**To:** design team
**Subject:** walking dog, programmable brick kit

Our kit buyers, parents of children from eight up, ask for an animal that walks. We want a dog that a child builds from bricks by hand, runs from a phone or from buttons on its body, and takes apart again. Forward and back are enough; it needn't steer.

**Must fit the common brick system:** 8 mm pitch, studs 4.85 x 1.7 mm, plates 3.2 and bricks 9.6 mm high, pin holes 4.9 mm, cross axles 4.78 mm over arms of 1.83 mm.

**Targets**
- At most 280 mm long, 110 mm wide and 175 mm high with the ears up, so that it fits the display tray.
- At most 350 g with cells.
- At least 0.8 m a minute on a table or smooth floor.
- Three hours of walking on one set of household cells.
- Children will hold the legs. A held leg must not burn or break anything, with fresh or worn cells.
- Head, ears and tail can be posed by hand and stay put.
- The controller also serves other builds: two motors and three sensors can be plugged in, and no plug may make contact on the wrong kind of port. One obstacle sensor comes with it, on its own lead.
- The cell compartment opens only with a tool, and its fastener stays with the cover (IEC 62115).

**Volume and cost:** 100,000 a year. Parts and factory labour should stay under 14 dollars, without cells.

**Our shop:** we mould plastic toys and assemble small units by hand. Moulds may have slides but no collapsing cores, and we have no gluing or welding line.

Please come back with a layout, the load cases, and a verdict on each target.

---

### What the walk asks for

At 350 g the dog weighs 3.4 N, and at times one front foot carries most of it. A foot travel of about 25 mm is what a small brick leg can give. Counting one such step a turn, 0.8 m a minute needs 32 turns a minute.

The second load case is a child holding a leg. The motor then stalls, and every piece from gear to foot must bear it.

### One motor, two sides half a turn apart

| Choice | Taken | Alternative | Why it loses |
|---|---|---|---|
| Drive | one motor, one crank axle, cranks opposed | a motor for each side | a second motor and gear train against the cost aim; without encoders the sides drift out of step |
| Reduction | two planetary stages and a worm, 384:1 | four planetary stages, 256:1 | the output still points along the body and needs a bevel pair |
| Hind legs | driven by a link from the front | a second crank axle | a second worm wheel and housing |
| Cells | two AA | two AAA | about 0.9 Ah at 0.4 A gives little over 2 h |

The motor unit is 47.8 mm long. Only 32.2 mm lies between the moving arms, so it lies along the body and the worm turns the drive across.

### Legs on the 8 mm grid

Each side uses three layers. The frame ends 15.9 mm from the middle plane, the angle beam and the hind leg above its foot run from 16.1 to 23.9, and the front leg's beam and the link from 24.1 to 31.9.

The crank throw is 8 mm. Its pin carries the middle of an eight-stud beam, with the elbow 24 mm above and the ankle 24 mm below. An angle beam guides the elbow on a 32 mm arm. Its 16 mm arm pulls a link, 40 mm between pins, which swings the hind leg 16 mm below its hip. The ankle travels about 25 mm fore and aft.

The front soles lie across the dog, 47.8 mm long. Their inner ends stop 0.1 mm short of the middle plane, so the weight falls at the edge of the standing foot and the dog rocks a little at each step.

### Torque from cell to foot

- **Speed:** 18,000 / 16 / 24 = 47 rpm free; I expect 41 walking.
- **Need:** while a foot takes the load, its ankle drops about 14 mm per radian of crank. 3.4 N x 14 mm = 0.048 N m, before joint friction and the hind legs.
- **Supply:** 0.6 N mm rated x 16 x 0.72 = 6.9 N mm at the worm. The worm's lead angle is 7.1 degrees; with dry friction of 0.2 it passes on about 36%, so the crank gets 6.9 x 24 x 0.36 = 0.06 N m. Stalled, it gets about 0.2 N m.
- **Wheel tooth at stall:** 0.2 N m / 12 mm = 17 N. At the root, 6 x 17 x 1.95 / (3.6 x 1.37²) = 29 MPa, a little under half of acetal's short-term strength of some 65 MPa. The rotor's momentum when a leg is caught, worm friction below 0.2 and the sharp tooth root add to this. They have yet to be worked out, as have the loads on axle, pins and links.

Worm and wheel axes lie 16 mm apart, two pitches, so both sit on the brick grid. The clear housing takes the worm's thrust in its end walls, and four half pins tie it to the lower beams. The motor's output therefore carries torque only.

### Joints that turn and joints that hold

Leg joints turn on smooth snap pins of acetal, and at hip and knee on pegs moulded onto ABS bricks, all 4.7 mm in 4.9 mm holes. Frame joints use pins with ridges that stand 0.1 mm tight on each side.

Neck and tail are 10.2 mm balls between two polycarbonate prongs. Each prong presses with an estimated 10 N on the rim of a 5.8 mm eye, which makes 12 N square to the ball. Against nodding, 2 x 12 N x 0.25 x 2.9 mm = 17 N mm. The head, estimated at 24 g and centred some 40 mm out, needs about 9.

### Hub, ports and a held leg

The hub is the dog's back: 63.8 x 31.8 x 28.8 mm, with two AA cells below and the board above. Stalled, the motor draws up to 1.7 A at 3 V, or 5 W. The controller reads a 0.1 ohm shunt and cuts the motor after half a second over 0.7 A. Cells worn to 2 V still drive 0.9 A through a stall, so the cut works there too. With fresh cells a resettable fuse, which trips at 1.5 A, backs it up. With worn cells the fuse doesn't trip, and a held motor would go on heating if the program hangs. So a comparator reads the shunt too, through a filter of 2.4 s. At 70 mV, or 0.7 A, it latches the motor's bridge off, and only the power button clears it. Walking gives 40 mV, a stall on worn cells 90.

From rest, that stall ends after 2.4 x ln(90 / 20) = 3.6 s. At 1.8 W this is 6.5 J, which warms the 17 g motor by about 1 K on average. A walking dog held on fresh cells would reach the latch after 2.4 x ln(130 / 100) = 0.6 s, so the program's cut comes first.

Two motors at 0.4 A draw 0.8 A, which a shared cut would stop. So each motor port has its own shunt, fuse, comparator and cut by the program. The common fuse before them holds 1.5 A, against 0.8 A for the motors and at most 0.3 A for the electronics. The comparators and their parts take an estimated 1 of the board's 17 square centimetres. Two motors held at once on worn cells share what the cells give, and each may then draw too little for its cut; this has to be tested.

Plugs sit on four studs. A key 1.3 mm long stands 0.2 mm further out than the spring pins, so on a wrong port it stops the plug before they touch. But when a sensor plug hangs over the hub's side on two studs, its key misses the hub and a pin lands 16 - 4.9 = 11.1 mm from the middle. Motor contacts 2.8 mm from their port's middle would lie under it, at 10.8. They stand 1.7 mm out instead, at 9.7, in holes of 1.5 mm. The 0.7 mm pin then comes down 11.1 - 9.7 - 0.75 - 0.35 = 0.3 mm beside the hole.

The door hooks in with three tabs and closes with an M2 screw. The screw's 2 mm thread is caught behind a 1.7 mm lip in the door.

### Materials and processes

At 100,000 a year a mould costs cents per kit, so even single-use shapes are moulded. The cost aim also favours repeats: one curved slope serves as ear and shin.

| Pieces | Material | Process | What it asks of the shape |
|---|---|---|---|
| bricks, beams, plates, arms, cases | ABS | injection moulding | most tall walls lean 0.55 degrees; brick sockets stay straight for the first 2 mm, where they grip |
| gearbox, crank discs, ball sockets, hub window | PC | injection moulding | slides for holes, grooves and eyes |
| pins, axles, worm wheel, ring, carriers, snap bases | acetal | injection moulding | pins split along the axis |
| worm, planets | PA6 | injection moulding | four jaws round the thread |
| motor pinion | brass C360 | turned, then hobbed | open tooth ends |
| cell contacts | stainless spring steel 301 | stamping | one 0.25 mm thickness |
| controller and sensor boards | FR4 | board fabrication | on the controller, chips face the cells and the ports' contact pads face up |

Bought parts are the 130-size motor and its capacitor, cells, screws, brass insert, switches, spring pins and their pads, crimp bands, infrared lamp and phototransistor. Cases close with snaps or screws, since we can't glue or weld.

### Leads

The motor's two-core lead runs back between the rear columns, rises between the upper beams and through the open frame plate and enters its plug from behind. The sensor has three cores. A crimped band inside each shell takes a pull. No lead crosses a joint.

### Building and service

The factory closes motor, hub, sensor and plugs. The child then:

1. joins the worm box to the motor and adds the lower beams;
2. puts in the worm wheel from below and pushes the crank axle through;
3. builds the columns, upper beams, rump, hub and shoulders;
4. adds crank discs, angle beams, hind legs, links and front legs;
5. snaps on tail and head.

Cells come out from below, once the motor is unplugged and the hub lifted off its studs.

### Verdicts

| Target | Verdict |
|---|---|
| Size | met: about 248 x 96 mm of 280 x 110; 137 mm high with the ears at 40 degrees, about 155 of 175 with the ears upright at the top of a step |
| Mass, 350 g | to be tested; estimated at 285 g |
| 0.8 m a minute | to be tested; 41 x 25 mm = 1.0 m, less slip |
| Three hours | not shown: 2 Ah / 0.4 A = 5 h for the motor alone, but 2 / 0.7 = 2.9 h if the electronics take their full 0.3 A; their draw while walking must be worked out, then the time tested |
| Held leg | to be tested, also with the program stopped; gear stress and both cut-outs as above |
| Posing | to be tested; the neck has nearly twice the grip it needs when new, but its prongs relax under load; that loss and the grip of ears and tail must be worked out |
| Brick fit | sizes met as drawn: studs 4.85 x 1.7, layers 3.2 and 9.6, pin holes 4.9, axles 4.78 over arms of 1.83 mm; the grip, 0.01 to 0.05 mm tight, is to be tried on moulded bricks |
| Built by hand | to be tested, as is taking it apart; worm and ball joints need about 25 N |
| Phone or buttons | to be tested; the board has a Bluetooth controller and four buttons: forward, reverse, pause and power |
| Ports | to be tested with two motors, walking and held; two motor and three sensor ports, keyed, and an overhanging sensor plug misses the motor contacts by the sum above; one sensor on its own lead |
| Cell compartment | needs a screwdriver; whether the lip, 0.15 mm a side, keeps the screw under the pull of IEC 62115 is to be tested |
| 14 dollars | not costed, parts and labour must be priced before release; one motor, repeated bricks and moulded gears serve it |

Still open:

- Within a stride only the heel stops an ankle, and only one way. On a floor with friction above about 0.5 a front foot can roll over. The lugs need a second stop against the leg beam.
- The inner ankle lug passes the lower beam with 0.2 mm to spare, and pin play can use that up. Its bevelled edges should steer it past; if it still catches in a trial, the lug must become thinner.

Trade-offs I accept:
- The angle beam's tip dips below the upper beam once a turn. A flush panel keeps it from hooking there.
- The worm holds the legs at rest, but shaking may let them creep.

design.py (build123d, millimetres) builds the pieces and their assembly, and ends with product, the parts list, where each made piece names the folder of its shop programs. Its other words: bodies: what moves as one, the first standing still; joins: how the copies of a body hold; joints: a tree, each at 0 in the pose drawn; stops: copies that meet at the end of a range; loops: pins that close a linkage; couples: gears, screws, belts and cables; cables: drawn only; order: each copy with the way it comes from, and how far; show: about six seconds of the product at work; beside: lies by the product; yearly: how many are made in a year; spec: the ratings, loads, sizes and flows of such a product; drives: what moves each axis; balances: it walks, flies, swims or balances. Part 1 of 3:

FILE: design.py
"""Walking dog from a programmable brick kit: one geared motor, a worm drive and two linkages."""
from math import acos, asin, atan2, cos, degrees, hypot, radians, sin, sqrt, tan

from build123d import *


# Brick system: these faces mate with any standard brick, pin and cross axle
PITCH, PLATE, BRICK, GAP = 8, 3.2, 9.6, 0.2
WIDTH = PITCH - GAP
WALL, ROOF, SKIN = 1.5, 1.2, 0.95
STUD_D, STUD_H, STUD_BORE, LEAD = 4.85, 1.7, 3.0, 0.3  # a stud is 0.05 tight between two walls
TUBE_D, TUBE_ROUND, TUBE_BORE, POST_D = 6.5, 6.9, 4.84, 3.2  # a tube across its flats and its round; its bore grips a stud all round, 0.01 tight
SOCKET, SOCKET_R = WIDTH - 2 * WALL, 2.2  # socket for a single stud, and the radius between its four flats under a round plate
SEAT, DRAFT = 2.0, 0.55  # walls stand straight where they grip a stud and lean above it
HOLE_D, HOLE_Z, HOLE_BOSS = 4.9, 5.8, 6.8
RECESS_D, RECESS = 6.2, 0.8
GRIP, BARB_ROOM, BARB_SLOT = WIDTH - RECESS, 5.7, 1.0  # a blind pin hole ends in a room in which the barb opens
LIP = 1.9  # a slope's toe keeps a whole skin over the stud beneath it
LOW_SLOPE = 2 * PLATE
TILE_GROOVE = 0.4
RACK_TEETH, RACK_ROOT, RACK_TIP = 10, 4.2, 6.5
FLANGE_BACK, FLANGE_FACE = PITCH / 2, PITCH / 2 + PLATE / 2  # the bracket's flange, from the middle of its plate
BALL_D, BALL_Z, BALL_REACH, NECK_D, BALL_CORE = 10.2, 5.6, 16, 5.6, 4.6
FORK_GAP, FORK_EYE, FORK_R = 8.1, 5.8, 3.9  # each prong is a spring, drawn 0.15 into the ball: 10 N on the rim of its eye, 12 MPa at its root
FORK_WAIST, FORK_FILLET = 2.4, 3
FORK_THROAT, FORK_MOUTH = 9.6, 10.3  # the channel through which the ball snaps in with about 25 N
LUG_W, LUG_HOLE_Z = 7.4, 4.4
LUG_RAMP, LUG_RAMP_W = 0.6, 0.35  # a lug's bevelled edges steer it past the lower beam's corner, wherever the pins' play has left the foot
ANKLE_Z = LUG_HOLE_Z + PITCH
ARM_W, ARM_EDGE = 7.3, 0.25  # an arm's broken edges ride over the seams that it sweeps
PANEL_H, PANEL_LEDGE, PANEL_CHEEK = 7 * PLATE, 6.7, 3.4
PIN_D, PIN_BORE, PIN_SLIT, PIN_SPRING = 4.7, 3.1, 0.8, 7.2  # runs with 0.2 of play
PEG_BORE, PEG_SPRING = 2.9, 7.9  # ABS needs a thicker wall than acetal and bends less, so a peg's slit runs through its collar
BARB_D, BARB, COLLAR_D, COLLAR, RIDGE_D = 5.5, 0.8, 5.9, 0.8, 5.1
CROSS_D, CROSS_SLOT, CROSS_R = 4.76, 1.85, 0.2  # takes a standard cross axle by hand: four flats are 0.02 tight on its tips, and its arms slide
AXLE_D, AXLE_ARM = 4.78, 1.83  # standard cross axle
PULLEY_D, PULLEY_W, PULLEY_HOLES, BUSH_D, GROOVE_W = 23.8, 3.9, 6, 7.4, 2

# Worm stage
MODULE, WHEEL_TEETH, WHEEL_D, WHEEL_W, WHEEL_THINNING, PRESSURE = 1, 24, 25.4, 3.6, 0.4, 20
WORM_PITCH_D, WORM_D, WORM_ROOT, WORM_L, WORM_GAP = 8, 10, 6.4, 15.8, 1.85
WORM_LEAD = 3.1416 * MODULE
WORM_RISE = (MODULE * WHEEL_TEETH + WORM_PITCH_D) / 2
BOX_LOW, BOX_SHELF, BOX_HIGH, BOX_WALL = -7.6, 10.2, 24.4, 1.8  # heights from the wheel's axis
BOX_PINS = (-PITCH, PITCH)  # half pins on either side of that axis fix the housing to the lower beams

# Motor unit, from the middle of its output socket
MOTOR_L, MOTOR_R, MOTOR_AXIS, MOTOR_TOP = 47.8, 11.9, 12.2, 10.2
MOTOR_FLOOR = PLATE - MOTOR_AXIS
NOSE_L, COVER_BORE, OUTPUT_D = 16, 21, 7.4
SEAM_X, SEAM_Z, SEAM_R = 39, -4, 3  # the cover's lower edge
SHOULDER_FOOT, SHOULDER_X, SHOULDER_WINDOW = (11, 4), 10, (13.5, 9.1, 6.6)
COVER_TAB_Y, COVER_TAB_Z, COVER_TAB_L = (5.6, 7.6), (7.9, MOTOR_TOP - ROOF), 3
FINE_MODULE, SUN_TEETH, PLANET_TEETH, PLANETS, BACKLASH = 0.4, 12, 12, 3, 0.06
RING_TEETH = SUN_TEETH + 2 * PLANET_TEETH
STAGE_RATIO = 1 + RING_TEETH / SUN_TEETH
ORBIT = FINE_MODULE * (SUN_TEETH + PLANET_TEETH) / 2
RING_D, RING_TIP_D, CARRIER_D, CARRIER_T, PLANET_W, PLANET_PIN = 17.4, 13.9, 13, 1.0, 3.0, 1.7
SHIELD_D = 15.1  # the output carrier's disc shuts the gears off from the pin holes
RING_X, SLOW_X, FAST_X, CAN_X = 8.0, 9.4, 13.6, 18.4  # ring, the two planet sets and the can's face
KEY_Z = NOSE_L - RING_X + 0.1  # where the ring's two keys begin
PINION_W, PINION_LEAD, KNURL_D = 3.0, 0.2, 2.08  # reamed to the shaft's size and pressed over its knurl
CAN_D, CAN_FLATS, CAN_L, CAN_CAP, CAN_BOSS, CAN_BOSS_H = 20.1, 15.1, 25, 5, 6.1, 1.6  # size 130
SHAFT_D, SHAFT_L, TAG_Y, TAG_L = 2, 9, 0.33 * CAN_D, 3
MOTOR_SCREW_X, LEAD_Z = 45.7, 5.2
SCREW_D, SCREW_L, SCREW_HEAD, SCREW_HEAD_H, PILOT_D, CLEAR_D, BOSS_D = 2, 6, 3.8, 1.66, 1.6, 2.3, 4.2

# Hub, from the middle of its underside
HUB_L, HUB_W, HUB_H, HUB_R, HUB_WALL = 63.8, 31.8, 28.8, 3, 1.2
HUB_RIM, HUB_REAR_RIM, HUB_STEP_X = 25.8, 24.8, 8
BAY_FRONT, BAY_REAR, BAY_TOP = -22.9, HUB_L / 2 - HUB_WALL, 18  # two AA cells, 14.5 x 50.5 at most
DECK = BAY_TOP + HUB_WALL
CELL_D, CELL_L, CELL_Y, CELL_Z = 14.3, 50.3, 7.3, 10.6
HIGH_HOLES, HIGH_HOLE_Z, LOW_HOLE_X, LOW_HOLE_Z = (-12, -4, 4), 22, -28, 13.8
WINDOW_Z, WINDOW_TOP_X, WINDOW_FOOT_X, WINDOW_LIP = 21.8, -16, -22, 1.1
BUTTON, BUTTON_HOLE, BUTTON_PROUD, BUTTON_TRAVEL, BUTTON_BACK = 6.2, 6.5, 0.5, 0.2, 2.4
BUTTON_Z = HUB_RIM - BUTTON_HOLE / 2
BUTTONS = [(12.5, -HUB_W / 2, 0), (20.7, -HUB_W / 2, 0), (20.7, HUB_W / 2, 180), (HUB_L / 2, 0, 90)]  # forward, reverse, pause, power
SWITCH_W, SWITCH_D, SWITCH_H, SWITCH_STEM = 4.7, 3.5, 1.65, 1.0
MOTOR_PORTS, SENSOR_PORTS = [(24, -8, 0), (24, 8, 0)], [(-24, 8, 180), (-24, -8, 0), (-8, -8, 90)]  # middle and turn
PORT_SINK, PORT_R, PORT_LOBE, PORT_HOLE, SPARE_HOLE = 0.2, 2.8, 1.6, 2.0, 1.0
SENSOR_SINK, SENSOR_SINK_Y, CONTACT_HOLE = (8.6, 3.0), 2.0, 1.5
MOTOR_PINS, SENSOR_PINS = [(0, 1.7), (0, -1.7)], [(0, 4.9), (0, 3.0), (0, 1.1)]  # A and B, out of reach of a sensor plug that hangs over the hub's side; supply, signal and ground
KEY_H, KEY_PLAY, MOTOR_KEY_D, SENSOR_KEY, SENSOR_KEY_Y = 1.3, 0.3, 1.7, (2.4, 1.3), -0.9  # a plug seats one way only, on its own kind of port
PAD_D, PAD_H = 1.2, 0.8
STUD_WINDOW, DIMPLE_X, DIMPLE_D = (2, 1.2, 0.8), -16, 1.6
HUB_POSTS, DOOR_SCREW_X, LEDGE_Y = (-18, 12), -24, 6.9
DOOR_SCREW_L, DOOR_THREAD_L, DOOR_NECK_D, DOOR_HEAD, DOOR_HEAD_H, DOOR_LIP_D, DOOR_LIP = 8, 3.2, 1.5, 4, 1.6, 1.7, 0.8
TURRET_D, INSERT_Z, INSERT_D, INSERT_L = 4.4, 6.2, 3, 4
BOARD_L, BOARD_W, BOARD_T, BOARD_R, BOARD_HOLE = 60.8, 28.8, 1.6, 2, 4.6
STRIP, CONTACT_W, CONTACT_LOW, CONTACT_HIGH = 0.25, 10, 3.4, 17.9
TONGUE_W, TONGUE_L, TONGUE_ROOT, TONGUE_SLOT, TONGUE_R = 4, 6.7, 6, 1.2, 1.0
TONGUE_ANGLE, TONGUE_FREE = 10.5, 8.5  # as fitted, and how much further when free: 1 N on the shortest cell, 2.9 N on the longest
TAIL_Y, TAIL_W, TAIL_HOLE, TAIL_TOP = 10.9, 1.0, 1.3, HUB_RIM + BOARD_T + LEAD
STEM_W, STEM_TOP, STEM_WAY = 2.8, 25, 0.4  # a terminal's stem, and the gap in the deck that guides it
LANCE_W, LANCE_L, LANCE_ROOT, LANCE_SLOT, LANCE_ANGLE = 0.8, 4.8, 24.2, 0.4, 6  # springs out 0.35 over the deck and props the terminal on it
BRIDGE_W, BRIDGE_TAB_Y, BRIDGE_TAB_W, BRIDGE_BARB = 2 * CELL_Y + CONTACT_W, 10.7, 1.4, 0.45
CELL_STOPS, STOP_W = (1.3, 2.3), 2.6  # how far a rib reaches toward a cell's flat end and toward its shoulder
HEEL_W, DOOR_TABS, DOOR_TAB_W = HUB_W - 2 * HUB_R, (-PITCH, 0, PITCH), 5  # the door's tabs lie in slots of the rear wall, which open outward for the mould's slide

# Plug and sensor
PLUG_H, CORNER_R = 2 * PLATE, 1.0
BASE_Z, BASE_T, LEDGE = 1.8, 1.4, 0.7
CATCH, CATCH_W, CATCH_ARM, CATCH_L, CATCH_SLOT = 0.3, 1.5, 1.4, 4.7, 0.6  # four acetal arms bear 30 N, twice a base's grip on the studs
SLOT_W, SLOT_Z, SLOT_H = 3, 2.1, 1.3
CORD_Z, CORE_D, CORE_PITCH, CORD_SLOT, CORD_NOTCH = 4.2, 1.0, 1.1, 1.2, (0.6, 4.2)
BAND_L, BAND_T = 1.2, 0.4
SPRING_PIN_D, SPRING_PIN_PRESS, SPRING_PIN_TOP, SPRING_COLLAR_D, SPRING_COLLAR = 1.0, 0.015, 4.8, 1.5, 0.6
BARREL_Y, BARREL_Z, BARREL_D, BARREL_BORE, BARREL_END = 3.4, 6.0, 6.7, 4.8, -6.4
BROW_R, SENSOR_SEAM_Y, SENSOR_RING_D, SENSOR_DIMPLES = 8, 6.9, 3, [(4, 0), (10.4, 0)]
SENSOR_BOARD, SENSOR_BOARD_X, LAMP_LEG_X, LAMP_LEGS, LAMP_HOLE = (11.2, 12.4, 0.8), -0.6, -4.2, 2.54, 0.9
SENSOR_CORD_Z, SENSOR_PAD_X, SENSOR_PAD_Y = 5.2, 3.4, 2.0

# Linkage, from the front end of the upper beams and the underside of the lower ones
CRANK = Vector(3 * PITCH, 0, HOLE_Z)
SHOULDER = Vector(2 * PITCH, 0, 10 * PLATE + HOLE_Z)
HIP = Vector(11 * PITCH, 0, 10 * PLATE + HOLE_Z)
THROW, HALF_LEG, LONG_ARM, SHORT_ARM, LINK, THIGH, HIND_LEG = (n * PITCH for n in (1, 3, 4, 2, 5, 2, 9))
CRANK_ANGLE, EAR_ANGLE, ANKLE_RANGE = 60, 40, [-8, 143]  # a foot swings until it meets the heel or the lower beam

UP = (Align.CENTER, Align.CENTER, Align.MIN)
DOWN = (Align.CENTER, Align.CENTER, Align.MAX)
ALONG_X, ALONG_Y = (0, 90, 0), (90, 0, 0)
CUT = Mode.SUBTRACT


# ---------------------------------------------------------------- features that the pieces share
def span(studs):
    return studs * PITCH - GAP


def lean(height):
    return height * tan(radians(DRAFT))


def block(x0, x1, y0, y1, z0, z1, mode=Mode.ADD):
    with Locations(((x0 + x1) / 2, (y0 + y1) / 2, (z0 + z1) / 2)):
        Box(abs(x1 - x0), abs(y1 - y0), abs(z1 - z0), mode=mode)


def turned(*corners):
    """A solid of revolution about z through corners (radius, height)."""
    with BuildPart() as solid:
        with BuildSketch(Plane.XZ):
            Polygon(*corners, align=None)
        revolve(axis=Axis.Z)
    return solid.part


def side_view(*corners):
    with BuildSketch(Plane.XZ) as view:
        Polygon(*corners, align=None)
    return view.sketch


def drafted(length, width, height, radius=0):
    with BuildPart() as solid:
        with BuildSketch():
            RectangleRounded(length, width, radius) if radius else Rectangle(length, width)
        extrude(amount=height, taper=DRAFT)
    return solid.part


def stud(bore=0):
    r = STUD_D / 2
    middle = [(bore / 2, STUD_H), (bore / 2, 0)] if bore else [(0, STUD_H), (0, 0)]
    return turned((r, 0), (r, STUD_H - LEAD), (r - LEAD, STUD_H), *middle)


def studs(nx, ny, z, x=0, bore=0):
    with Locations((x, 0, z)), GridLocations(PITCH, PITCH, nx, ny):
        add(stud(bore))


def post(outside, bore, height):
    """The tube or post that stands between the studs under a brick."""
    r, grow = outside / 2, lean(max(height - SEAT, 0))
    flank = [(r, 0), (r, SEAT), (r + grow, height)] if height > PLATE else [(r, 0), (r, height)]
    return turned(*flank, (max(bore / 2 - lean(height), 0), height), (bore / 2, 0))


def tube(height):
    """Its four flats grip the studs round it; between them it is stouter, so that it fills."""
    with BuildPart() as solid:
        add(post(TUBE_ROUND, TUBE_BORE, height))
        with PolarLocations(TUBE_D / 2, 4, 45):
            Box(WALL, TUBE_D, SEAT, align=(Align.MIN, Align.CENTER, Align.MIN), mode=CUT)
    return solid.part


def room(nx, ny, depth, posts=True):
    """The hollow under a brick"""
    length, width = span(nx) - 2 * WALL, span(ny) - 2 * WALL
    with BuildPart() as hollow:
        Box(length, width, depth if depth <= PLATE else SEAT, align=UP)
        if depth > PLATE:
            with Locations((0, 0, SEAT)):
                add(drafted(length, width, depth - SEAT))
        if posts and nx * ny > 1:
            with GridLocations(PITCH, PITCH, max(nx - 1, 1), max(ny - 1, 1)):
                add(tube(depth) if min(nx, ny) > 1 else post(POST_D, 0, depth), mode=CUT)
    return hollow.part


def room_under(ceiling, nx, ny, x=0, z=0, height=BRICK, posts=True):
    """A brick's hollow, kept below a sloping ceiling."""
    with BuildPart() as hollow:
        with Locations((x, 0, z)):
            add(room(nx, ny, height - ROOF - z, posts))
        extrude(ceiling, ny * PITCH, both=True, mode=Mode.INTERSECT)
    return hollow.part


def pin_hole(length=WIDTH, far_recess=True, draft=False):
    """Standard pin hole along z, with the recesses that take a pin's collar and barb."""
    r, big, end = HOLE_D / 2, RECESS_D / 2, length / 2
    near = [(0, end), (big + draft * lean(RECESS), end), (big, end - RECESS), (r + draft * lean(end), end - RECESS)]
    far = [(radius, -z) for radius, z in near[::-1]] if far_recess else [(r, -end), (0, -end)]
    return turned(*near, *[(r, 0)] * draft, *far)


def boss(height, diameter=BOSS_D):
    return turned((0, 0), (diameter / 2, 0), (diameter / 2 + lean(height), height), (0, height))


def pilot_hole():
    """Cored hole for a screw that forms its own thread."""
    depth, r = SCREW_L - 0.6, PILOT_D / 2
    return turned((0, 0), (r + LEAD, 0), (r, LEAD), (r - lean(depth), depth), (0, depth))


def barb_room(rise):
    """Room behind a blind pin hole that runs along y through the origin; it is cored from rise above"""
    r, corner, slim = BARB_ROOM / 2, BARB_ROOM / 2 * tan(radians(22.5)), lean(rise + BARB_ROOM / 2)
    with BuildPart() as pocket:
        with Locations(Location((0, 0, rise), (180, 0, 0))):
            add(drafted(BARB_ROOM + 2 * slim, BARB_SLOT + 2 * slim, rise + r))
        for sign in (-1, 1):
            extrude(side_view((sign * corner, -r), (sign * BARB_ROOM, -r), (sign * BARB_ROOM, r - corner)), BARB_ROOM, both=True, mode=CUT)
    return pocket.part


def cross(across, arm, plane=Plane.XY):
    with BuildSketch(plane) as section:
        Rectangle(2 * across, arm)
        Rectangle(arm, 2 * across)
        Circle(across / 2, mode=Mode.INTERSECT)
    return section.sketch


def cross_hole(length, through=True):
    """Standard cross hole along z, with a lead-in at its lower mouth, or at both."""
    end = length / 2
    with BuildPart() as hole:
        with BuildSketch():
            RectangleRounded(CROSS_D, CROSS_SLOT, CROSS_R)
            RectangleRounded(CROSS_SLOT, CROSS_D, CROSS_R)
        extrude(amount=end, both=True)
        for sign in (-1, 1) if through else (-1,):
            add(turned((0, sign * end), (CROSS_D / 2 + GAP, sign * end), (0, sign * (end - 1))))
    return hole.part


def polar(radius, angle):
    return radius * cos(radians(angle)), radius * sin(radians(angle))


def gear_outline(module, teeth, root_d, tip_d, backlash, turn=0):
    """Involute teeth, the first on +x."""
    pitch_r = module * teeth / 2
    base_r = pitch_r * cos(radians(PRESSURE))
    involute = lambda r: degrees(tan(acos(base_r / r)) - acos(base_r / r))
    half = lambda r: 90 / teeth - degrees(backlash / 2 / pitch_r) + involute(pitch_r) - involute(max(r, base_r))
    root, tip = root_d / 2, tip_d / 2
    start = max(root, base_r)
    flank = (start, (2 * start + tip) / 3, tip)
    with BuildSketch() as outline:
        with BuildLine():
            for k in range(teeth):
                at = turn + 360 * k / teeth
                for side in (-1, 1):
                    ThreePointArc(*[polar(r, at + side * half(r)) for r in flank])
                    if root < start:
                        Line(polar(root, at + side * half(root)), polar(start, at + side * half(start)))
                ThreePointArc(polar(tip, at - half(tip)), polar(tip, at), polar(tip, at + half(tip)))
                ThreePointArc(polar(root, at + half(root)), polar(root, at + 180 / teeth), polar(root, at + 360 / teeth - half(root)))
        make_face()
    return outline.sketch


# ---------------------------------------------------------------- bricks, plates and tiles
def brick(nx, ny, height=BRICK):
    with BuildPart() as piece:
        add(drafted(span(nx), span(ny), height))
        add(room(nx, ny, height - ROOF), mode=CUT)
        studs(nx, ny, height)
    return piece.part


def make_brick_1x2():
    return brick(2, 1)


def make_brick_1x4():
    return brick(4, 1)


def make_brick_2x2():
    return brick(2, 2)


def make_brick_2x4():
    return brick(4, 2)


def make_plate_1x2():
    return brick(2, 1, PLATE)


def make_plate_1x4():
    return brick(4, 1, PLATE)


def make_plate_1x10():
    return brick(10, 1, PLATE)


def holed_plate(n):
    with BuildPart() as piece:
        add(brick(n, 2, PLATE))
        with Locations((0, 0, PLATE)), GridLocations(PITCH, PITCH, n - 1, 1):
            CounterSinkHole(HOLE_D / 2, HOLE_D / 2 + GAP, PLATE, 90)
    return piece.part


def make_holed_plate_2x4():
    return holed_plate(4)


def make_holed_plate_2x6():
    return holed_plate(6)


def make_frame_plate():
    """4 x 4 plate with an open middle, through which the leads rise."""
    with BuildPart() as piece:
        with BuildSketch():
            Rectangle(span(4), span(4))
            Rectangle(2 * PITCH + GAP, 2 * PITCH + GAP, mode=CUT)
        extrude(amount=PLATE)
        with PolarLocations(1.5 * PITCH, 4):
            add(room(1, 4, PLATE - ROOF), mode=CUT)
            with Locations((0, 0, PLATE)), Locations(*[(0, y * PITCH) for y in (-1.5, -0.5, 0.5)]):
                add(stud())
    return piece.part


def make_panel():
    """1 x 2 wall panel, hollow toward the motor. Its face at +y lies flush with the beams, so that the angle beam can't hook under them"""
    side, hollow = WIDTH / 2, PANEL_H - ROOF - PLATE
    with BuildPart() as piece:
        with BuildSketch(Plane.XZ):
            Trapezoid(span(2), PANEL_H, 90 - DRAFT, align=(Align.CENTER, Align.MIN))
        extrude(amount=side, both=True)
        chamfer(piece.faces().sort_by(Axis.Y)[-1].edges().sort_by(Axis.Z)[1:3], LEAD)
        with Locations(Location((0, -side, PLATE + hollow / 2), (-90, 0, 0))):
            add(drafted(span(2) - 2 * WALL, hollow, WIDTH - WALL), mode=CUT)
            add(drafted(2 * span(2), hollow, WIDTH - PANEL_CHEEK), mode=CUT)
        block(-PITCH, PITCH, -side, side - PANEL_LEDGE, PLATE + 1, PANEL_H, CUT)
        add(room(2, 1, PLATE - ROOF), mode=CUT)
        studs(2, 1, PANEL_H)
    return piece.part


def make_jaw_plate():
    with BuildPart() as piece:
        with BuildSketch():
            Rectangle(span(2), span(2))
            with Locations((-PITCH / 2, 0)):
                SlotOverall(span(3), span(2))
        extrude(amount=PLATE)
        add(room(2, 2, PLATE - ROOF), mode=CUT)
        with Locations((-1.5 * PITCH, 0)):
            Hole(HOLE_D / 2)
        studs(2, 2, PLATE)
    return piece.part


def make_round_plate():
    foot, rim = 3.35, WIDTH / 2
    with BuildPart() as piece:
        add(turned((0, 0), (foot, 0), (foot, PLATE / 2), (rim, PLATE / 2), (rim, PLATE), (0, PLATE)))
        with BuildSketch():
            RectangleRounded(SOCKET, SOCKET, SOCKET_R)
        extrude(amount=SEAT, mode=CUT)
        studs(1, 1, PLATE)
    return piece.part


def tile(nx, ny):
    with BuildPart() as piece:
        Box(span(nx) - 2 * LEAD, span(ny) - 2 * LEAD, TILE_GROOVE, align=UP)
        with Locations((0, 0, TILE_GROOVE)):
            add(drafted(span(nx), span(ny), PLATE - TILE_GROOVE))
        add(room(nx, ny, PLATE - ROOF), mode=CUT)
    return piece.part


def make_tile_1x8():
    return tile(8, 1)


def make_tile_2x2():
    return tile(2, 2)


def make_eye():
    with BuildPart() as piece:
        Cylinder(span(2) / 2, PLATE, align=UP)
        fillet(piece.edges().sort_by(Axis.Z)[-1], LEAD)
        add(room(2, 2, PLATE - ROOF) & Cylinder(span(2) / 2 - ROOF, PLATE, align=UP, mode=Mode.PRIVATE), mode=CUT)
        with GridLocations(PITCH, PITCH, 2, 2):  # the studs break through the rim
            Cylinder(WIDTH / 2 - WALL, PLATE - ROOF, align=UP, mode=CUT)
        with PolarLocations(PITCH, 4, 45):
            Box(3, 3.2, PLATE - ROOF, align=UP, mode=CUT)
    return piece.part


def make_rack():
    step = 4 * PITCH / RACK_TEETH
    with BuildPart() as piece:
        add(drafted(span(4), WIDTH, RACK_TIP))
        with BuildSketch(Plane.XZ):
            with Locations((0, RACK_TIP)), GridLocations(step, 1, RACK_TEETH + 1, 1):
                Trapezoid(step - 0.9, RACK_TIP - RACK_ROOT, 90 - PRESSURE, rotation=180, align=(Align.CENTER, Align.MIN))
        extrude(amount=PITCH, both=True, mode=CUT)
        add(room(4, 1, PLATE - 0.4), mode=CUT)
    return piece.part


def make_bracket():
    """1 x 2 plate with a 2 x 2 flange that hangs on its -y side."""
    foot = PLATE - span(2)
    with BuildPart() as piece:
        add(brick(2, 1, PLATE))
        with BuildSketch(Plane.XZ.offset(WIDTH / 2 - GAP)) as flange:
            with Locations((0, PLATE)):
                Rectangle(span(2), span(2), align=(Align.CENTER, Align.MAX))
            fillet(flange.vertices().group_by(Axis.Y)[0], 2.5)
        extrude(amount=FLANGE_FACE - WIDTH / 2 + GAP)
        with BuildSketch(Plane.YZ):  # clears the brick below, with draft
            Polygon((0, 0), (-FLANGE_BACK, 0), (-FLANGE_BACK - lean(-foot), foot), (0, foot), align=None)
        extrude(amount=PITCH, both=True, mode=CUT)
        with Locations(Location((0, -FLANGE_FACE, PLATE - PITCH), ALONG_Y)):
            studs(2, 2, 0, bore=STUD_BORE)
    return piece.part


# ---------------------------------------------------------------- slopes: the tall end is at -x
def straight_slope(run, height, drop=0):
    """Side view with a flat top behind run; drop lowers the slope, for the ceiling inside."""
    end, rise = span(run[1]) / 2, height - LIP
    start = end - span(run[0]) if run[0] == run[1] else end - run[0] * PITCH + GAP / 2
    sink = drop * hypot(1, rise / (end - start))
    return side_view((-end - 1, 0), (end, 0), (end, LIP - sink), (start, height - sink), (-end - 1, height - sink))


def slope(n):
    with BuildPart() as piece:
        add(drafted(span(n), WIDTH, BRICK))
        extrude(straight_slope((n - 1, n), BRICK), PITCH, both=True, mode=Mode.INTERSECT)
        add(room_under(straight_slope((n - 1, n), BRICK, SKIN), n, 1), mode=CUT)
        studs(1, 1, BRICK, x=(1 - n) * PITCH / 2)
    return piece.part


def make_slope_1x2():
    return slope(2)


def make_slope_1x3():
    return slope(3)


def make_low_slope():
    with BuildPart() as piece:
        add(drafted(WIDTH, span(2), LOW_SLOPE))
        extrude(straight_slope((1, 1), LOW_SLOPE), PITCH, both=True, mode=Mode.INTERSECT)
        add(room_under(straight_slope((1, 1), LOW_SLOPE, SKIN), 1, 2, height=LOW_SLOPE), mode=CUT)
    return piece.part


def overhang(n):
    """Corners of the underside of an inverted slope."""
    end = span(n) / 2
    return (WIDTH - end, 0), (end, BRICK - LIP)


def inverted_slope(n):
    heel, toe = overhang(n)
    base_x = (1 - n) * PITCH / 2
    with BuildPart() as piece:
        add(drafted(span(n), WIDTH, BRICK))
        extrude(side_view(heel, toe, (toe[0], 0)), PITCH, both=True, mode=CUT)
        with Locations((base_x, 0)):
            add(room(1, 1, BRICK - ROOF), mode=CUT)
        studs(1, 1, BRICK, x=base_x)
        depth = lambda x: BRICK - WALL - toe[1] * (x - heel[0]) / (toe[0] - heel[0])
        for k in range(1, n):  # the overhang is cored through and between its studs
            x, slot = base_x + k * PITCH, 1.8
            slot_end = x - STUD_D / 2 - GAP
            studs(1, 1, BRICK, x=x, bore=STUD_BORE)
            with Locations((x, 0, BRICK)):
                Cylinder(STUD_BORE / 2, depth(x + STUD_BORE / 2), align=DOWN, mode=CUT)
            with Locations(Location((slot_end - slot / 2, 0, BRICK), (180, 0, 0))):
                add(drafted(slot, WIDTH - 2 * WALL, depth(slot_end)), mode=CUT)
    return piece.part


def make_inverted_slope_1x2():
    return inverted_slope(2)


def make_inverted_slope_1x3():
    return inverted_slope(3)


def bow(crown_x, end_x, height, drop=0):
    """Side view of a curve that leaves the top level at crown_x and ends on the toe."""
    rise = height - LIP
    radius = ((end_x - crown_x) ** 2 + rise ** 2) / (2 * rise)
    with BuildSketch(Plane.XZ) as view:
        with Locations((crown_x, height - radius)):
            Circle(radius - drop)
    return view.sketch


def make_curved_slope_1x6():
    end, crown = span(6) / 2, -PITCH
    flat = lambda drop: side_view((-end, 0), (crown, 0), (crown, BRICK - drop), (-end, BRICK - drop))
    with BuildPart() as piece:
        add(drafted(span(6), WIDTH, BRICK))
        extrude(bow(crown, end, BRICK) + flat(0), PITCH, both=True, mode=Mode.INTERSECT)
        for x in (-2 * PITCH, 0, 2 * PITCH):  # three cells between two ribs
            add(room_under(bow(crown, end, BRICK, SKIN) + flat(SKIN), 2, 1, x, posts=x < 0), mode=CUT)
        for x in (-PITCH, PITCH):  # the ribs stop short of the rim
            block(x - WALL - GAP, x + WALL + GAP, WALL - WIDTH / 2, WIDTH / 2 - WALL, 0, SEAT, CUT)
        studs(2, 1, BRICK, x=-2 * PITCH)
    return piece.part


TIP_STEPS = [(-span(4) / 2 - 1, 2 * PLATE), (GAP / 2 - PITCH, 2 * PLATE), (GAP / 2 - PITCH, PLATE), (GAP / 2, PLATE), (GAP / 2, 0)]
ARCH_NOTCH = [(-PITCH - GAP / 2, 0), (-PITCH - GAP / 2, PLATE), (PITCH + GAP / 2, PLATE), (PITCH + GAP / 2, 0)]


def make_tail_tip():
    end = span(4) / 2
    with BuildPart() as piece:
        add(drafted(span(4), span(2), BRICK))
        extrude(bow(-end, end, BRICK), 2 * PITCH, both=True, mode=Mode.INTERSECT)
        extrude(side_view(*TIP_STEPS, (TIP_STEPS[0][0], 0)), 2 * PITCH, both=True, mode=CUT)
        for nx, x, z in ((1, -1.5 * PITCH, 2 * PLATE), (1, -PITCH / 2, PLATE), (2, PITCH, 0)):
            add(room_under(bow(-end, end, BRICK, SKIN), nx, 2, x, z), mode=CUT)
    return piece.part


def make_arch():
    end = span(4) / 2
    with BuildPart() as piece:
        add(drafted(span(4), span(2), LOW_SLOPE))
        extrude(bow(0, end, LOW_SLOPE), 2 * PITCH, both=True, mode=Mode.INTERSECT)
        extrude(side_view(*ARCH_NOTCH), 2 * PITCH, both=True, mode=CUT)
        for nx, x, z in ((1, -1.5 * PITCH, 0), (2, 0, PLATE), (1, 1.5 * PITCH, 0)):
            add(room_under(bow(0, end, LOW_SLOPE, SKIN), nx, 2, x, z, LOW_SLOPE), mode=CUT)
    return piece.part


# ---------------------------------------------------------------- beams, arms, pins and joints
def beam(n):
    with BuildPart() as piece:
        add(drafted(span(n), WIDTH, BRICK))
        add(room(n, 1, BRICK - ROOF), mode=CUT)
        with BuildSketch(Plane.XZ):  # a saddle round each hole, hung from the roof
            with Locations((0, HOLE_Z)), GridLocations(PITCH, 1, n - 1, 1):
                Circle(HOLE_BOSS / 2)
                rise = BRICK - HOLE_Z - GAP
                Trapezoid(HOLE_BOSS + 4 * lean(rise), rise, 90 - 2 * DRAFT, rotation=180, align=(Align.CENTER, Align.MAX))
        extrude(amount=WIDTH / 2 - RECESS, both=True)
        with Locations((0, 0, HOLE_Z)), GridLocations(PITCH, 1, n - 1, 1):
            add(pin_hole(), rotation=ALONG_Y, mode=CUT)
        studs(n, 1, BRICK, bore=STUD_BORE)
    return piece.part


def make_beam_1x2():
    return beam(2)


def make_beam_1x4():
    return beam(4)


def make_beam_1x8():
    return beam(8)


def make_beam_1x12():
    return beam(12)


def make_beam_1x16():
    return beam(16)


def arm(*runs):
    """A flat arm through straight runs of holes, each (first hole, direction, holes)."""
    with BuildPart() as piece:
        for start, way, holes in runs:
            with BuildSketch() as bar:
                with Locations(Location(start, way)), Locations(((holes - 1) * PITCH / 2, 0)):
                    SlotCenterToCenter((holes - 1) * PITCH, ARM_W)
            with BuildPart() as run:
                extrude(bar.sketch, WIDTH / 2, both=True, taper=DRAFT)
                chamfer(run.edges().group_by(Axis.Z)[0] + run.edges().group_by(Axis.Z)[-1], ARM_EDGE)
        for start, way, holes in runs:
            with Locations(Location(start, way)):
                with Locations(*[(k * PITCH, 0) for k in range(holes)]):
                    add(pin_hole(draft=True), mode=CUT)
                with Locations(*[((k + 0.5) * PITCH, 0) for k in range(holes - 1)]):
                    add(arm_dimples(), mode=CUT)
    return piece.part


def arm_dimples():
    """The four small three-cornered pockets between two holes of an arm."""
    with BuildPart() as pockets:
        with BuildSketch(Plane.XY.offset(WIDTH / 2)):
            Polygon((0, 0.9), (1.2, 2.9), (-1.2, 2.9), align=None)
            mirror(about=Plane.XZ)
        extrude(amount=-RECESS, taper=2 * DRAFT)
        mirror(about=Plane.XY)
    return pockets.part


def make_link():
    return arm(((0, 0), 0, 7))


def make_angle_beam():
    return arm(((0, 0), 0, 5), ((LONG_ARM, 0), 90, 3))


def pin_end(modules=1, ribbed=False, bore=PIN_BORE, spring=PIN_SPRING):
    """Half of a snap pin along +y. Barbs and ridges are lobes on either side of the slit, so that they fit the hole once it is pinched."""
    r, end = PIN_D / 2, modules * PITCH - GAP / 2
    lobes = [(BARB_D, end - BARB - 0.1, end - BARB / 2 - 0.05, end - BARB / 2 + 0.05, end)]
    lobes += [(RIDGE_D, end - 4, end - 3, end - 2, end - 1)] * ribbed  # each stands 0.1 tight in the hole
    with BuildPart() as half:
        add(turned((0, 0), (COLLAR_D / 2, 0), (COLLAR_D / 2, COLLAR), (r, COLLAR), (r, end), (0, end)), rotation=(-90, 0, 0))
        for across, *heights in lobes:
            foot = PIN_D - across / 2 - 0.1
            with GridLocations(across - PIN_D, 1, 2, 1):
                add(turned((0, heights[0]), *zip((foot, r, r, foot), heights), (0, heights[-1])), rotation=(-90, 0, 0))
        Cylinder(bore / 2, 2 * end, rotation=ALONG_Y, mode=CUT)
        with BuildSketch():
            with Locations((0, end)):
                SlotOverall(2 * spring, PIN_SLIT, rotation=90)
        extrude(amount=PITCH, both=True, mode=CUT)
    return half.part


def pin(modules=1, ribbed=False):
    with BuildPart() as piece:
        add(pin_end(1, ribbed))
        add(pin_end(modules, ribbed), rotation=(0, 0, 180))
    return piece.part


def make_pin():
    return pin()


def make_long_pin():
    return pin(2)


def make_friction_pin():
    return pin(ribbed=True)


def make_half_pin():
    with BuildPart() as piece:
        add(pin_end(1, True))
        add(stud(PIN_BORE), rotation=ALONG_Y)
    return piece.part


def make_peg_brick():
    with BuildPart() as piece:
        add(brick(2, 1))
        with Locations((0, PITCH / 2, HOLE_Z)):
            add(pin_end(bore=PEG_BORE, spring=PEG_SPRING))
            Cylinder(COLLAR_D / 2, 2 * GAP + lean(BRICK), rotation=ALONG_Y, align=UP)
    return piece.part


def make_lug():
    with BuildPart() as piece:
        with BuildSketch(Plane.XZ):
            Trapezoid(LUG_W + 2 * lean(ANKLE_Z), ANKLE_Z, 90 - DRAFT, align=(Align.CENTER, Align.MIN))
            with Locations((0, ANKLE_Z)):
                Circle(LUG_W / 2)
        extrude(amount=WIDTH / 2, both=True)
        for end in (0, -1):
            cheek = piece.faces().sort_by(Axis.Y)[end]
            chamfer(cheek.edges().sort_by(Axis.Z)[1:], LUG_RAMP_W, LUG_RAMP, reference=cheek)
        Box(span(2), WIDTH, PLATE, align=UP)
        with GridLocations(PITCH, 1, 2, 1):
            Box(SOCKET, SOCKET, STUD_H + 0.1, align=UP, mode=CUT)
        with Locations((0, 0, LUG_HOLE_Z), (0, 0, ANKLE_Z)):
            add(pin_hole(), rotation=ALONG_Y, mode=CUT)
    return piece.part


def make_ball_brick():
    with BuildPart() as piece:
        add(brick(2, 2))
        with Locations((BALL_REACH, 0, BALL_Z)):
            Sphere(BALL_D / 2, rotation=(0, 0, 180))
            Cylinder(NECK_D / 2, BALL_REACH - PITCH + LEAD, rotation=ALONG_X, align=DOWN)
            r, end = BALL_CORE / 2, BALL_D / 2
            add(turned((0, -end), (r + lean(end), -end), (r, 0), (r + lean(end), end), (0, end)), mode=CUT)
    return piece.part


def make_socket_brick():
    wall, inner, outer = span(2) / 2 - 0.1, FORK_GAP / 2, span(2) / 2 - GAP
    root, waist, cup, tip = wall - LEAD, outer - FORK_WAIST, BALL_REACH - FORK_EYE / 2 - LEAD, BALL_REACH + FORK_R + 1
    with BuildPart() as piece:
        add(brick(2, 2))
        with BuildPart():
            with BuildSketch(Plane.XY.offset(BALL_Z)):  # widest at the parting, waisted, and rounded into the wall
                with BuildLine():
                    blend = RadiusArc((wall, waist - FORK_FILLET), (wall + FORK_FILLET, waist), FORK_FILLET)
                    TangentArc(blend @ 1, (cup, inner), tangent=(1, 0))
                    Polyline((cup, inner), (tip, inner), (tip, outer), (root, outer), (root, waist - FORK_FILLET), blend @ 0)
                make_face()
            extrude(amount=FORK_R + 1, both=True, taper=DRAFT)
            with BuildSketch(Plane.XZ):
                with Locations((BALL_REACH, BALL_Z)):
                    SlotCenterPoint((-PITCH, 0), (0, 0), 2 * FORK_R)
                    Circle(FORK_EYE / 2, mode=CUT)
            extrude(amount=-PITCH, mode=Mode.INTERSECT)
            mirror(about=Plane.XZ)
        with Locations((BALL_REACH, 0, BALL_Z)):
            throat, mouth = FORK_THROAT / 2, FORK_R + 0.1
            add(turned((0, 0), (throat, 0), (throat, FORK_EYE / 4), (FORK_MOUTH / 2, mouth), (0, mouth)), rotation=ALONG_X, mode=CUT)
    return piece.part


# ---------------------------------------------------------------- worm drive
def axle(modules):
    half = span(modules) / 2
    with BuildPart() as piece:
        extrude(cross(AXLE_D, AXLE_ARM, Plane.YZ), half, both=True)
        r = AXLE_D / 2 + 0.1
        add(turned((0, -half), (r - 0.6, -half), (r, 0.6 - half), (r, half - 0.6), (r - 0.6, half), (0, half)), rotation=ALONG_X, mode=Mode.INTERSECT)
    return piece.part


def make_axle_5():
    return axle(5)


def make_axle_6():
    return axle(6)


def grooved_disc(diameter, groove):
    r, half = diameter / 2, PULLEY_W / 2
    with BuildPart() as disc:
        add(turned((0, -half), (r, -half), (r, -GROOVE_W / 2), (r - groove, -LEAD), (r - groove, LEAD), (r, GROOVE_W / 2), (r, half), (0, half)))
        add(cross_hole(PULLEY_W), mode=CUT)
    return disc.part


def make_bush():
    return grooved_disc(BUSH_D, 0.4)


def make_pulley():
    with BuildPart() as piece:
        add(grooved_disc(PULLEY_D, 0.45))  # shallow groove
        with PolarLocations(THROW, PULLEY_HOLES):
            add(pin_hole(PULLEY_W), mode=CUT)
    return piece.part


def make_worm_wheel():
    root_d = MODULE * (WHEEL_TEETH - 2.5)
    with BuildPart() as piece:
        extrude(gear_outline(MODULE, WHEEL_TEETH, root_d, WHEEL_D, WHEEL_THINNING), WHEEL_W / 2, both=True)
        with Locations((0, 0, WHEEL_W / 2), (0, 0, -WHEEL_W / 2)):
            Cylinder(root_d / 2 - 1.8, 1.8, mode=CUT)
        hub = BUSH_D / 2
        add(turned((0, -WIDTH / 2), (hub - 0.2, -WIDTH / 2), (hub, 0), (hub - 0.2, WIDTH / 2), (0, WIDTH / 2)))
        with PolarLocations(6.4, 4, 45):
            Hole(1.6)
        add(cross_hole(WIDTH), mode=CUT)
    return piece.part


def make_worm():
    """Single right-hand start along z"""
    root, over, slant = WORM_ROOT / 2, WORM_D / 2 + GAP, tan(radians(PRESSURE))
    half = lambda r: WORM_GAP / 2 + (r - WORM_PITCH_D / 2) * slant
    groove = side_view((root, -half(root)), (over, -half(over)), (over, half(over)), (root, half(root)))
    one_turn = sweep(groove, Helix(WORM_LEAD, WORM_LEAD, WORM_PITCH_D / 2), is_frenet=True)
    with BuildPart() as piece:
        end = WORM_L / 2
        add(turned((0, -end), (root + 0.4, -end), (WORM_D / 2, 1 - end), (WORM_D / 2, end - 1), (root + 0.4, end), (0, end)), rotation=(0, 0, 20))
        for k in range(-3, 3):
            with Locations((0, 0, k * WORM_LEAD)):
                add(one_turn, mode=CUT)
        add(cross_hole(WORM_L), mode=CUT)
    return piece.part


def make_gearbox():
    """Clear worm housing as it hangs in the chest, base upward, from the wheel's axis."""
    end, side, worm_end, base = span(4) / 2, span(2) / 2, WORM_L / 2 + GAP, BOX_HIGH - PLATE
    with BuildPart() as piece:
        block(-end, end, -side, side, BOX_LOW, BOX_HIGH)
        with Locations((0, 0, BOX_LOW)):
            add(drafted(2 * (end - BOX_WALL), 2 * (side - BOX_WALL), BOX_SHELF - BOX_LOW), mode=CUT)
        with Locations((0, 0, BOX_SHELF)):
            add(drafted(2 * worm_end, 2 * (side - BOX_WALL - lean(BOX_SHELF - BOX_LOW)), base - BOX_SHELF), mode=CUT)
        with Locations(Location((0, 0, BOX_HIGH), (180, 0, 0))):
            add(room(4, 2, PLATE - ROOF), mode=CUT)
        for turn in (0, 180):
            with Locations(Rot(0, 0, turn)):
                with Locations(Location((-end, 0, (BOX_SHELF + WALL + base) / 2), ALONG_X)):  # niche for the bush
                    add(drafted(base - BOX_SHELF - WALL, 2 * (side - BOX_WALL), end - worm_end - 2 * BOX_WALL), mode=CUT)
                with Locations(Location((-end, 0, 0), ALONG_X)):  # sunk ring round the spare hole
                    add(turned((3.6, 0), (5.2, 0), (5.2, 0.6), (3.6, 0.6)), mode=CUT)
        with Locations((0, 0, 0), (0, 0, WORM_RISE)):
            Cylinder(HOLE_D / 2, 2 * end, rotation=ALONG_X, mode=CUT)
        Cylinder(HOLE_D / 2, 2 * side, rotation=ALONG_Y, mode=CUT)
        with Locations(*[(x, 0, 0) for x in BOX_PINS]):
            Cylinder(SOCKET / 2, 2 * side, rotation=ALONG_Y, mode=CUT)
    return piece.part


# ---------------------------------------------------------------- motor unit: x runs back from the output socket
MOTOR_HOLES = [(PITCH, 0), (-PITCH, 0), (0, -PITCH)]


def under_cover(more=0):
    """Side view of what lies below the cover's lower edge."""
    with BuildSketch(Plane.XZ) as view:
        Polygon((NOSE_L, MOTOR_FLOOR), (SEAM_X + more, MOTOR_FLOOR), (SEAM_X + more, SEAM_Z + more), (NOSE_L + SEAM_R, SEAM_Z + more),
                (NOSE_L + SEAM_R, SEAM_Z + SEAM_R), (NOSE_L, SEAM_Z + SEAM_R), align=None)
        with Locations((NOSE_L + SEAM_R, SEAM_Z + SEAM_R)):
            Circle(SEAM_R - more, mode=CUT)
    return view.sketch


def shoulders(*corners):
    """Section across the case, through the corners (y, z) of one side and their mirror image."""
    Polygon(*corners, *[(-y, z) for y, z in corners[::-1]], align=None)


def nose_barb_room():
    """Behind the lowest pin hole, cored from below"""
    return Location((GRIP + BARB_SLOT / 2, 0, -PITCH), (180, 0, 90)) * barb_room(MOTOR_AXIS - PITCH)


def make_motor_nose():
    """Dark front of the case, in one piece with the base."""
    side, relief, spigot = span(2) / 2, 6.2, COVER_BORE / 2 - 0.1
    with BuildPart() as piece:
        with BuildSketch(Plane.YZ):
            Circle(MOTOR_R)
            Rectangle(span(2), 2 * MOTOR_AXIS)
            split(bisect_by=Plane.XZ.offset(-MOTOR_TOP), keep=Keep.TOP)
        extrude(amount=NOSE_L)
        for start, end, corners in ((WALL, SHOULDER_X, ((10.2, 5.6), (9.2, 8.2), (side - 1, 8.8))), (SHOULDER_X, NOSE_L, (SHOULDER_FOOT, (side, MOTOR_TOP)))):
            with BuildSketch(Plane.YZ.offset(start)):
                shoulders(*corners)
            extrude(amount=end - start)
        block(0, MOTOR_L, -side, side, -MOTOR_AXIS, MOTOR_FLOOR)
        with BuildPart():  # trough under the can
            with BuildSketch(Plane.YZ.offset(NOSE_L)):
                Circle(MOTOR_R)
                Circle(spigot, mode=CUT)
            extrude(amount=MOTOR_L - NOSE_L)
            extrude(under_cover(), MOTOR_R + 1, both=True, mode=Mode.INTERSECT)
        with BuildSketch(Plane.YZ.offset(NOSE_L)):  # spigot for the cover
            Circle(spigot)
            Rectangle(COVER_BORE, 12, mode=Mode.INTERSECT)
            Rectangle(COVER_BORE, BARB_ROOM + 2 * GAP, mode=CUT)
        extrude(amount=CAN_X - NOSE_L - 0.1)
        with Locations(Rot(*ALONG_X)):
            bore, seat, floor = OUTPUT_D / 2 + 0.1, RING_D / 2 + 0.15, RING_X - 0.1
            add(turned((0, 0), (bore + LEAD, 0), (bore, LEAD), (bore, floor), (seat, floor), (seat + lean(CAN_X - RING_X), CAN_X), (0, CAN_X)), mode=CUT)
        add(nose_relief(relief), mode=CUT)
        with Locations(*[(GRIP / 2, y, z) for y, z in MOTOR_HOLES]):
            add(pin_hole(GRIP, False), rotation=(0, -90, 0), mode=CUT)
        add(nose_barb_room(), mode=CUT)
        for sign in (-1, 1):
            with Locations((0, sign * PITCH, 0)):  # the side holes' barbs open in the ways of the ring's keys
                add(turned((0, GRIP), (BARB_ROOM / 2, GRIP), (BARB_ROOM / 2 + lean(CAN_X - GRIP), CAN_X), (0, CAN_X)), rotation=ALONG_X, mode=CUT)
            (y0, y1), (z0, z1), (x, y, z) = COVER_TAB_Y, COVER_TAB_Z, SHOULDER_WINDOW
            block(NOSE_L - COVER_TAB_L - GAP, NOSE_L, sign * (y0 - 0.1), sign * (y1 + 0.1), z0 - 0.1, z1 + 0.1, CUT)  # for the cover's tabs
            with Locations((x, sign * y, z)):  # blind
                Box(2.2, 1.8, MOTOR_TOP - z, align=UP, mode=CUT)
            block(NOSE_L, CAN_X + CAN_L - CAN_CAP, sign * 5.1, sign * 6.3, MOTOR_FLOOR, -CAN_FLATS / 2 - 0.05)  # rails under the can's flat
            with Locations((WIDTH / 2, sign * PITCH / 2, -MOTOR_AXIS)):  # the first two studs have sockets beside the pin hole
                r, top = TUBE_BORE / 2, STUD_H + 0.1
                add(turned((0, 0), (r, 0), (r, top - LEAD), (r - LEAD, top), (0, top)), mode=CUT)
        with Locations((MOTOR_L - span(5) / 2, 0, -MOTOR_AXIS)):
            add(room(5, 2, PLATE - ROOF), mode=CUT)
        with Locations(Location((MOTOR_SCREW_X, 0, -MOTOR_AXIS), (180, 0, 0))):
            Hole(CLEAR_D / 2, PLATE)
            block(0, PITCH / 2, -SCREW_HEAD / 2 - 0.1, SCREW_HEAD / 2 + 0.1, -SEAT, 0, CUT)
        studs(2, 2, MOTOR_TOP, x=span(2) / 2, bore=STUD_BORE)
    return piece.part


def nose_relief(depth):
    """Pockets between the rings of the motor's face."""
    cone = lambda r, way: turned((0, 0), (r, 0), (r + way * lean(depth), depth), (0, depth))
    with BuildPart() as pockets:
        add(cone(MOTOR_R - 1.3, -1), rotation=ALONG_X)
        block(0, depth, -MOTOR_R, MOTOR_R, MOTOR_FLOOR, MOTOR_TOP - WALL, Mode.INTERSECT)
        add(cone(OUTPUT_D / 2 + 1.3, 1), rotation=ALONG_X, mode=CUT)
        with Locations(*[(0, y, z) for y, z in MOTOR_HOLES]):
            add(cone(3.9, 1), rotation=ALONG_X, mode=CUT)
    return pockets.part


def make_motor_cover():
    side, back, bore = span(2) / 2, MOTOR_L - ROOF, COVER_BORE / 2
    with BuildPart() as piece:
        with BuildSketch(Plane.YZ.offset(NOSE_L)):
            Circle(MOTOR_R)
            shoulders(SHOULDER_FOOT, (side, MOTOR_TOP))
            with Locations((0, MOTOR_FLOOR)):
                Rectangle(2 * MOTOR_R, MOTOR_TOP - MOTOR_FLOOR, align=(Align.CENTER, Align.MIN), mode=Mode.INTERSECT)
        extrude(amount=MOTOR_L - NOSE_L)
        with BuildPart(mode=CUT):  # room for the can
            add(turned((0, NOSE_L), (bore, NOSE_L), (bore - lean(back - NOSE_L), back), (0, back)), rotation=ALONG_X)
            block(NOSE_L, back, -6.4, 6.4, MOTOR_FLOOR, 0)
            extrude(side_view((NOSE_L, MOTOR_TOP - ROOF), (back, MOTOR_TOP - ROOF - lean(back - NOSE_L)), (back, MOTOR_R), (NOSE_L, MOTOR_R)), MOTOR_R, both=True, mode=CUT)
        extrude(under_cover(0.05), MOTOR_R + 1, both=True, mode=CUT)
        (y0, y1), (z0, z1), grow = COVER_TAB_Y, COVER_TAB_Z, 2 * lean(back - NOSE_L)
        with Locations(*[Location((back, sign * (y0 + y1) / 2, (z0 + z1) / 2), (0, -90, 0)) for sign in (-1, 1)]):
            add(drafted(z1 - z0 + grow, y1 - y0 + grow, back - NOSE_L + COVER_TAB_L))  # two ribs run on into the nose as tabs, which hold the front down
        for y in (-2.5, 2.5):  # ribs on the can's flat
            block(CAN_X + 1, back, y - 0.5, y + 0.5, CAN_FLATS / 2 + 0.05, MOTOR_TOP - ROOF)
        block(CAN_X + CAN_L + 0.1, back, -BOSS_D / 2, BOSS_D / 2, MOTOR_FLOOR, -CAN_BOSS / 2 - GAP)  # screw boss and stop for the can
        with Locations((MOTOR_SCREW_X, 0, MOTOR_FLOOR)):
            add(pilot_hole(), mode=CUT)
        block(back, MOTOR_L, -1.3, 1.3, LEAD_Z - CORD_SLOT / 2, LEAD_Z + CORD_SLOT / 2, CUT)
        studs(4, 2, MOTOR_TOP, x=MOTOR_L - span(4) / 2)
        with Locations((MOTOR_L - span(4) / 2, 0, MOTOR_TOP)), GridLocations(PITCH, PITCH, 4, 2):
            add(turned((0, 0.1), (STUD_BORE / 2 - LEAD, 0.1), (STUD_BORE / 2, 0.1 + LEAD), (STUD_BORE / 2, STUD_H), (0, STUD_H)), mode=CUT)
    return piece.part


def fine_gear(teeth):
    return gear_outline(FINE_MODULE, teeth, FINE_MODULE * (teeth - 2.5), FINE_MODULE * (teeth + 2), BACKLASH)

def make_ring_gear():
    """Cup with the ring teeth of both stages; its floor centres the can"""
    length, floor = CAN_X - RING_X, CAN_X - RING_X - CAN_BOSS_H
    teeth_from, root_d = SLOW_X - RING_X + GAP, FINE_MODULE * (RING_TEETH + 2.5)
    with BuildPart() as piece:
        add(turned((0, 0), (RING_D / 2 - lean(KEY_Z), 0), (RING_D / 2 + lean(KEY_Z), KEY_Z), (RING_D / 2 + lean(KEY_Z), length), (0, length)))
        with BuildSketch(Plane.XY.offset(KEY_Z)):  # two keys
            with GridLocations(1, 2 * PITCH, 1, 2):
                Circle(BARB_ROOM / 2)
            Circle(COVER_BORE / 2 - 0.3, mode=Mode.INTERSECT)
        extrude(amount=length - KEY_Z)
        add(turned((0, 0), (root_d / 2 + 0.1, 0), (root_d / 2 + 0.05, teeth_from), (0, teeth_from)), mode=CUT)
        extrude(gear_outline(FINE_MODULE, RING_TEETH, RING_TIP_D, root_d, -BACKLASH, 180 / RING_TEETH), floor, mode=CUT)
        Hole(CAN_BOSS / 2 + 0.05)
    return piece.part


def make_planet():
    with BuildPart() as piece:
        extrude(fine_gear(PLANET_TEETH), PLANET_W)
        Hole(PLANET_PIN / 2 + 0.1)
    return piece.part


def carrier_disc(diameter):
    """Disc whose face lies at z = 0, with a post for each planet"""
    with BuildPart() as disc:
        Cylinder(diameter / 2, CARRIER_T, align=DOWN)
        r, top = PLANET_PIN / 2, PLANET_W + 0.1
        with PolarLocations(ORBIT, PLANETS):
            add(turned((0, 0), (r, 0), (r, top - LEAD), (r - LEAD, top), (0, top)))
    return disc.part


def make_middle_carrier():
    with BuildPart() as piece:
        add(carrier_disc(CARRIER_D))
        extrude(fine_gear(SUN_TEETH), SLOW_X - FAST_X + 0.1)
        Hole(SHAFT_D / 2 + 0.1)
    return piece.part


def make_output_carrier():
    face = 0.1 - SLOW_X
    with BuildPart() as piece:
        add(carrier_disc(SHIELD_D))
        add(turned((0, face), (OUTPUT_D / 2 - LEAD, face), (OUTPUT_D / 2 - lean(PITCH), face + LEAD), (OUTPUT_D / 2, -CARRIER_T), (0, -CARRIER_T)))
        with Locations((0, 0, (face - CARRIER_T) / 2)):
            add(cross_hole(-face - CARRIER_T, False), mode=CUT)
        Cylinder(SHAFT_D / 2 + LEAD, LEAD, align=DOWN, mode=CUT)  # room for the shaft's tip
    return piece.part


def make_pinion():
    with BuildPart() as piece:
        extrude(fine_gear(SUN_TEETH), PINION_W)
        with Locations((0, 0, PINION_W)):
            CounterSinkHole(SHAFT_D / 2, SHAFT_D / 2 + PINION_LEAD, PINION_W, 90)
    return piece.part


def make_can():
    """Bought 130 motor, its face on z = 0."""
    with BuildPart() as piece:
        for less, top, length in ((0, 0, CAN_L - CAN_CAP), (1, CAN_CAP - CAN_L, CAN_CAP)):
            with BuildSketch(Plane.XY.offset(top)):
                Circle((CAN_D - less) / 2)
                Rectangle(CAN_D + 1, CAN_FLATS - less, mode=Mode.INTERSECT)
            extrude(amount=-length)
        fillet(piece.faces().sort_by(Axis.Z)[-1].edges(), 0.9)
        Cylinder(CAN_BOSS / 2, CAN_BOSS_H, align=UP)
        Cylinder(SHAFT_D / 2 + 0.02, 2 * CAN_BOSS_H + 2, mode=CUT)
        with Locations((0, 0, -CAN_L)):
            Cylinder(CAN_BOSS / 2, TAG_L / 2, align=DOWN)
            with Locations((TAG_Y, 0), (-TAG_Y, 0)):
                Box(0.4, CAN_D / 10, TAG_L, align=DOWN)
    return piece.part


def make_motor_shaft():
    with BuildPart() as piece:
        with Locations((0, 0, SHAFT_L)):
            Cylinder(SHAFT_D / 2, SHAFT_L + CAN_BOSS_H + 0.9, align=DOWN)
        chamfer(piece.edges().group_by(Axis.Z)[-1], 0.2)
        with BuildSketch(Plane.XY.offset(CAN_X - FAST_X)):  # straight knurl under the pinion
            Circle(KNURL_D / 2)
            with PolarLocations(KNURL_D / 2, 8):
                Circle(GAP, mode=CUT)
        extrude(amount=-PINION_W)
    return piece.part


def make_capacitor():
    """Bought axial ceramic capacitor that lies across the motor's tags."""
    with BuildPart() as piece:
        Cylinder(0.25, 2 * TAG_Y + 1, rotation=ALONG_Y)
        Cylinder(0.6, 3.6, rotation=ALONG_Y)
    return piece.part


def make_screw():
    """Pan-head screw for plastics, 2 x 6."""
    r, head = SCREW_D / 2, SCREW_HEAD / 2
    with BuildPart() as piece:
        add(turned((0, -SCREW_L), (0.2, -SCREW_L), (r, 1.6 - SCREW_L), (r, 0), (head, 0), (head, 1), (head - 0.6, SCREW_HEAD_H), (0, SCREW_HEAD_H)))
        with Locations((0, 0, SCREW_HEAD_H)), PolarLocations(0, 2, angular_range=180):
            Box(2, 0.5, 1, align=DOWN, mode=CUT)
    return piece.part


# ---------------------------------------------------------------- hub
def hub_outline(z, inset=0):
    with BuildSketch(Plane.XY.offset(z)) as outline:
        RectangleRounded(HUB_L - 2 * inset, HUB_W - 2 * inset, max(HUB_R - inset, 0.5))
    return outline.sketch


def rear_step(less=0):
    """Side view of the band in which the white top reaches lower than in front."""
    drop = HUB_RIM - HUB_REAR_RIM
    return side_view((HUB_STEP_X + less, HUB_RIM), (HUB_STEP_X + drop + less, HUB_REAR_RIM), (HUB_L, HUB_REAR_RIM), (HUB_L, HUB_RIM))


def window_view(less=0):
    return side_view((-HUB_L, HUB_RIM), (-HUB_L, WINDOW_Z), (WINDOW_FOOT_X - less, WINDOW_Z), (WINDOW_TOP_X - less, HUB_RIM))


def button_places():
    """Each frame lies in the wall's outer face, y pointing inward."""
    return [Location((x, y, BUTTON_Z), turn) for x, y, turn in BUTTONS]


def button_openings():
    with Locations(*button_places()):
        Box(BUTTON_HOLE, 2 * HUB_WALL + GAP, BUTTON_HOLE, mode=CUT)


def hub_holes():
    """A frame on the mouth of each pin hole, y pointing inward."""
    sides = [Location((x, sign * HUB_W / 2, z), 90 + 90 * sign) for sign in (-1, 1) for x, z in [*[(x, HIGH_HOLE_Z) for x in HIGH_HOLES], (LOW_HOLE_X, LOW_HOLE_Z)]]
    return sides + [Location((-HUB_L / 2, sign * PITCH / 2, LOW_HOLE_Z), -90) for sign in (-1, 1)]


def hub_barb_rooms():
    return [hole * Pos(0, GRIP + BARB_SLOT / 2, 0) * barb_room(HUB_RIM - hole.position.Z) for hole in hub_holes()]


def stem_ways():
    """Each overlaps the bay by a narrow gap, through which a terminal's stem rises"""
    return [Pos(CONTACT_X + STEM_WAY - 0.55, y, BAY_TOP) * Box(1.1, STEM_W + GAP, PLATE, align=UP, mode=Mode.PRIVATE) for _, y in contact_tails()]
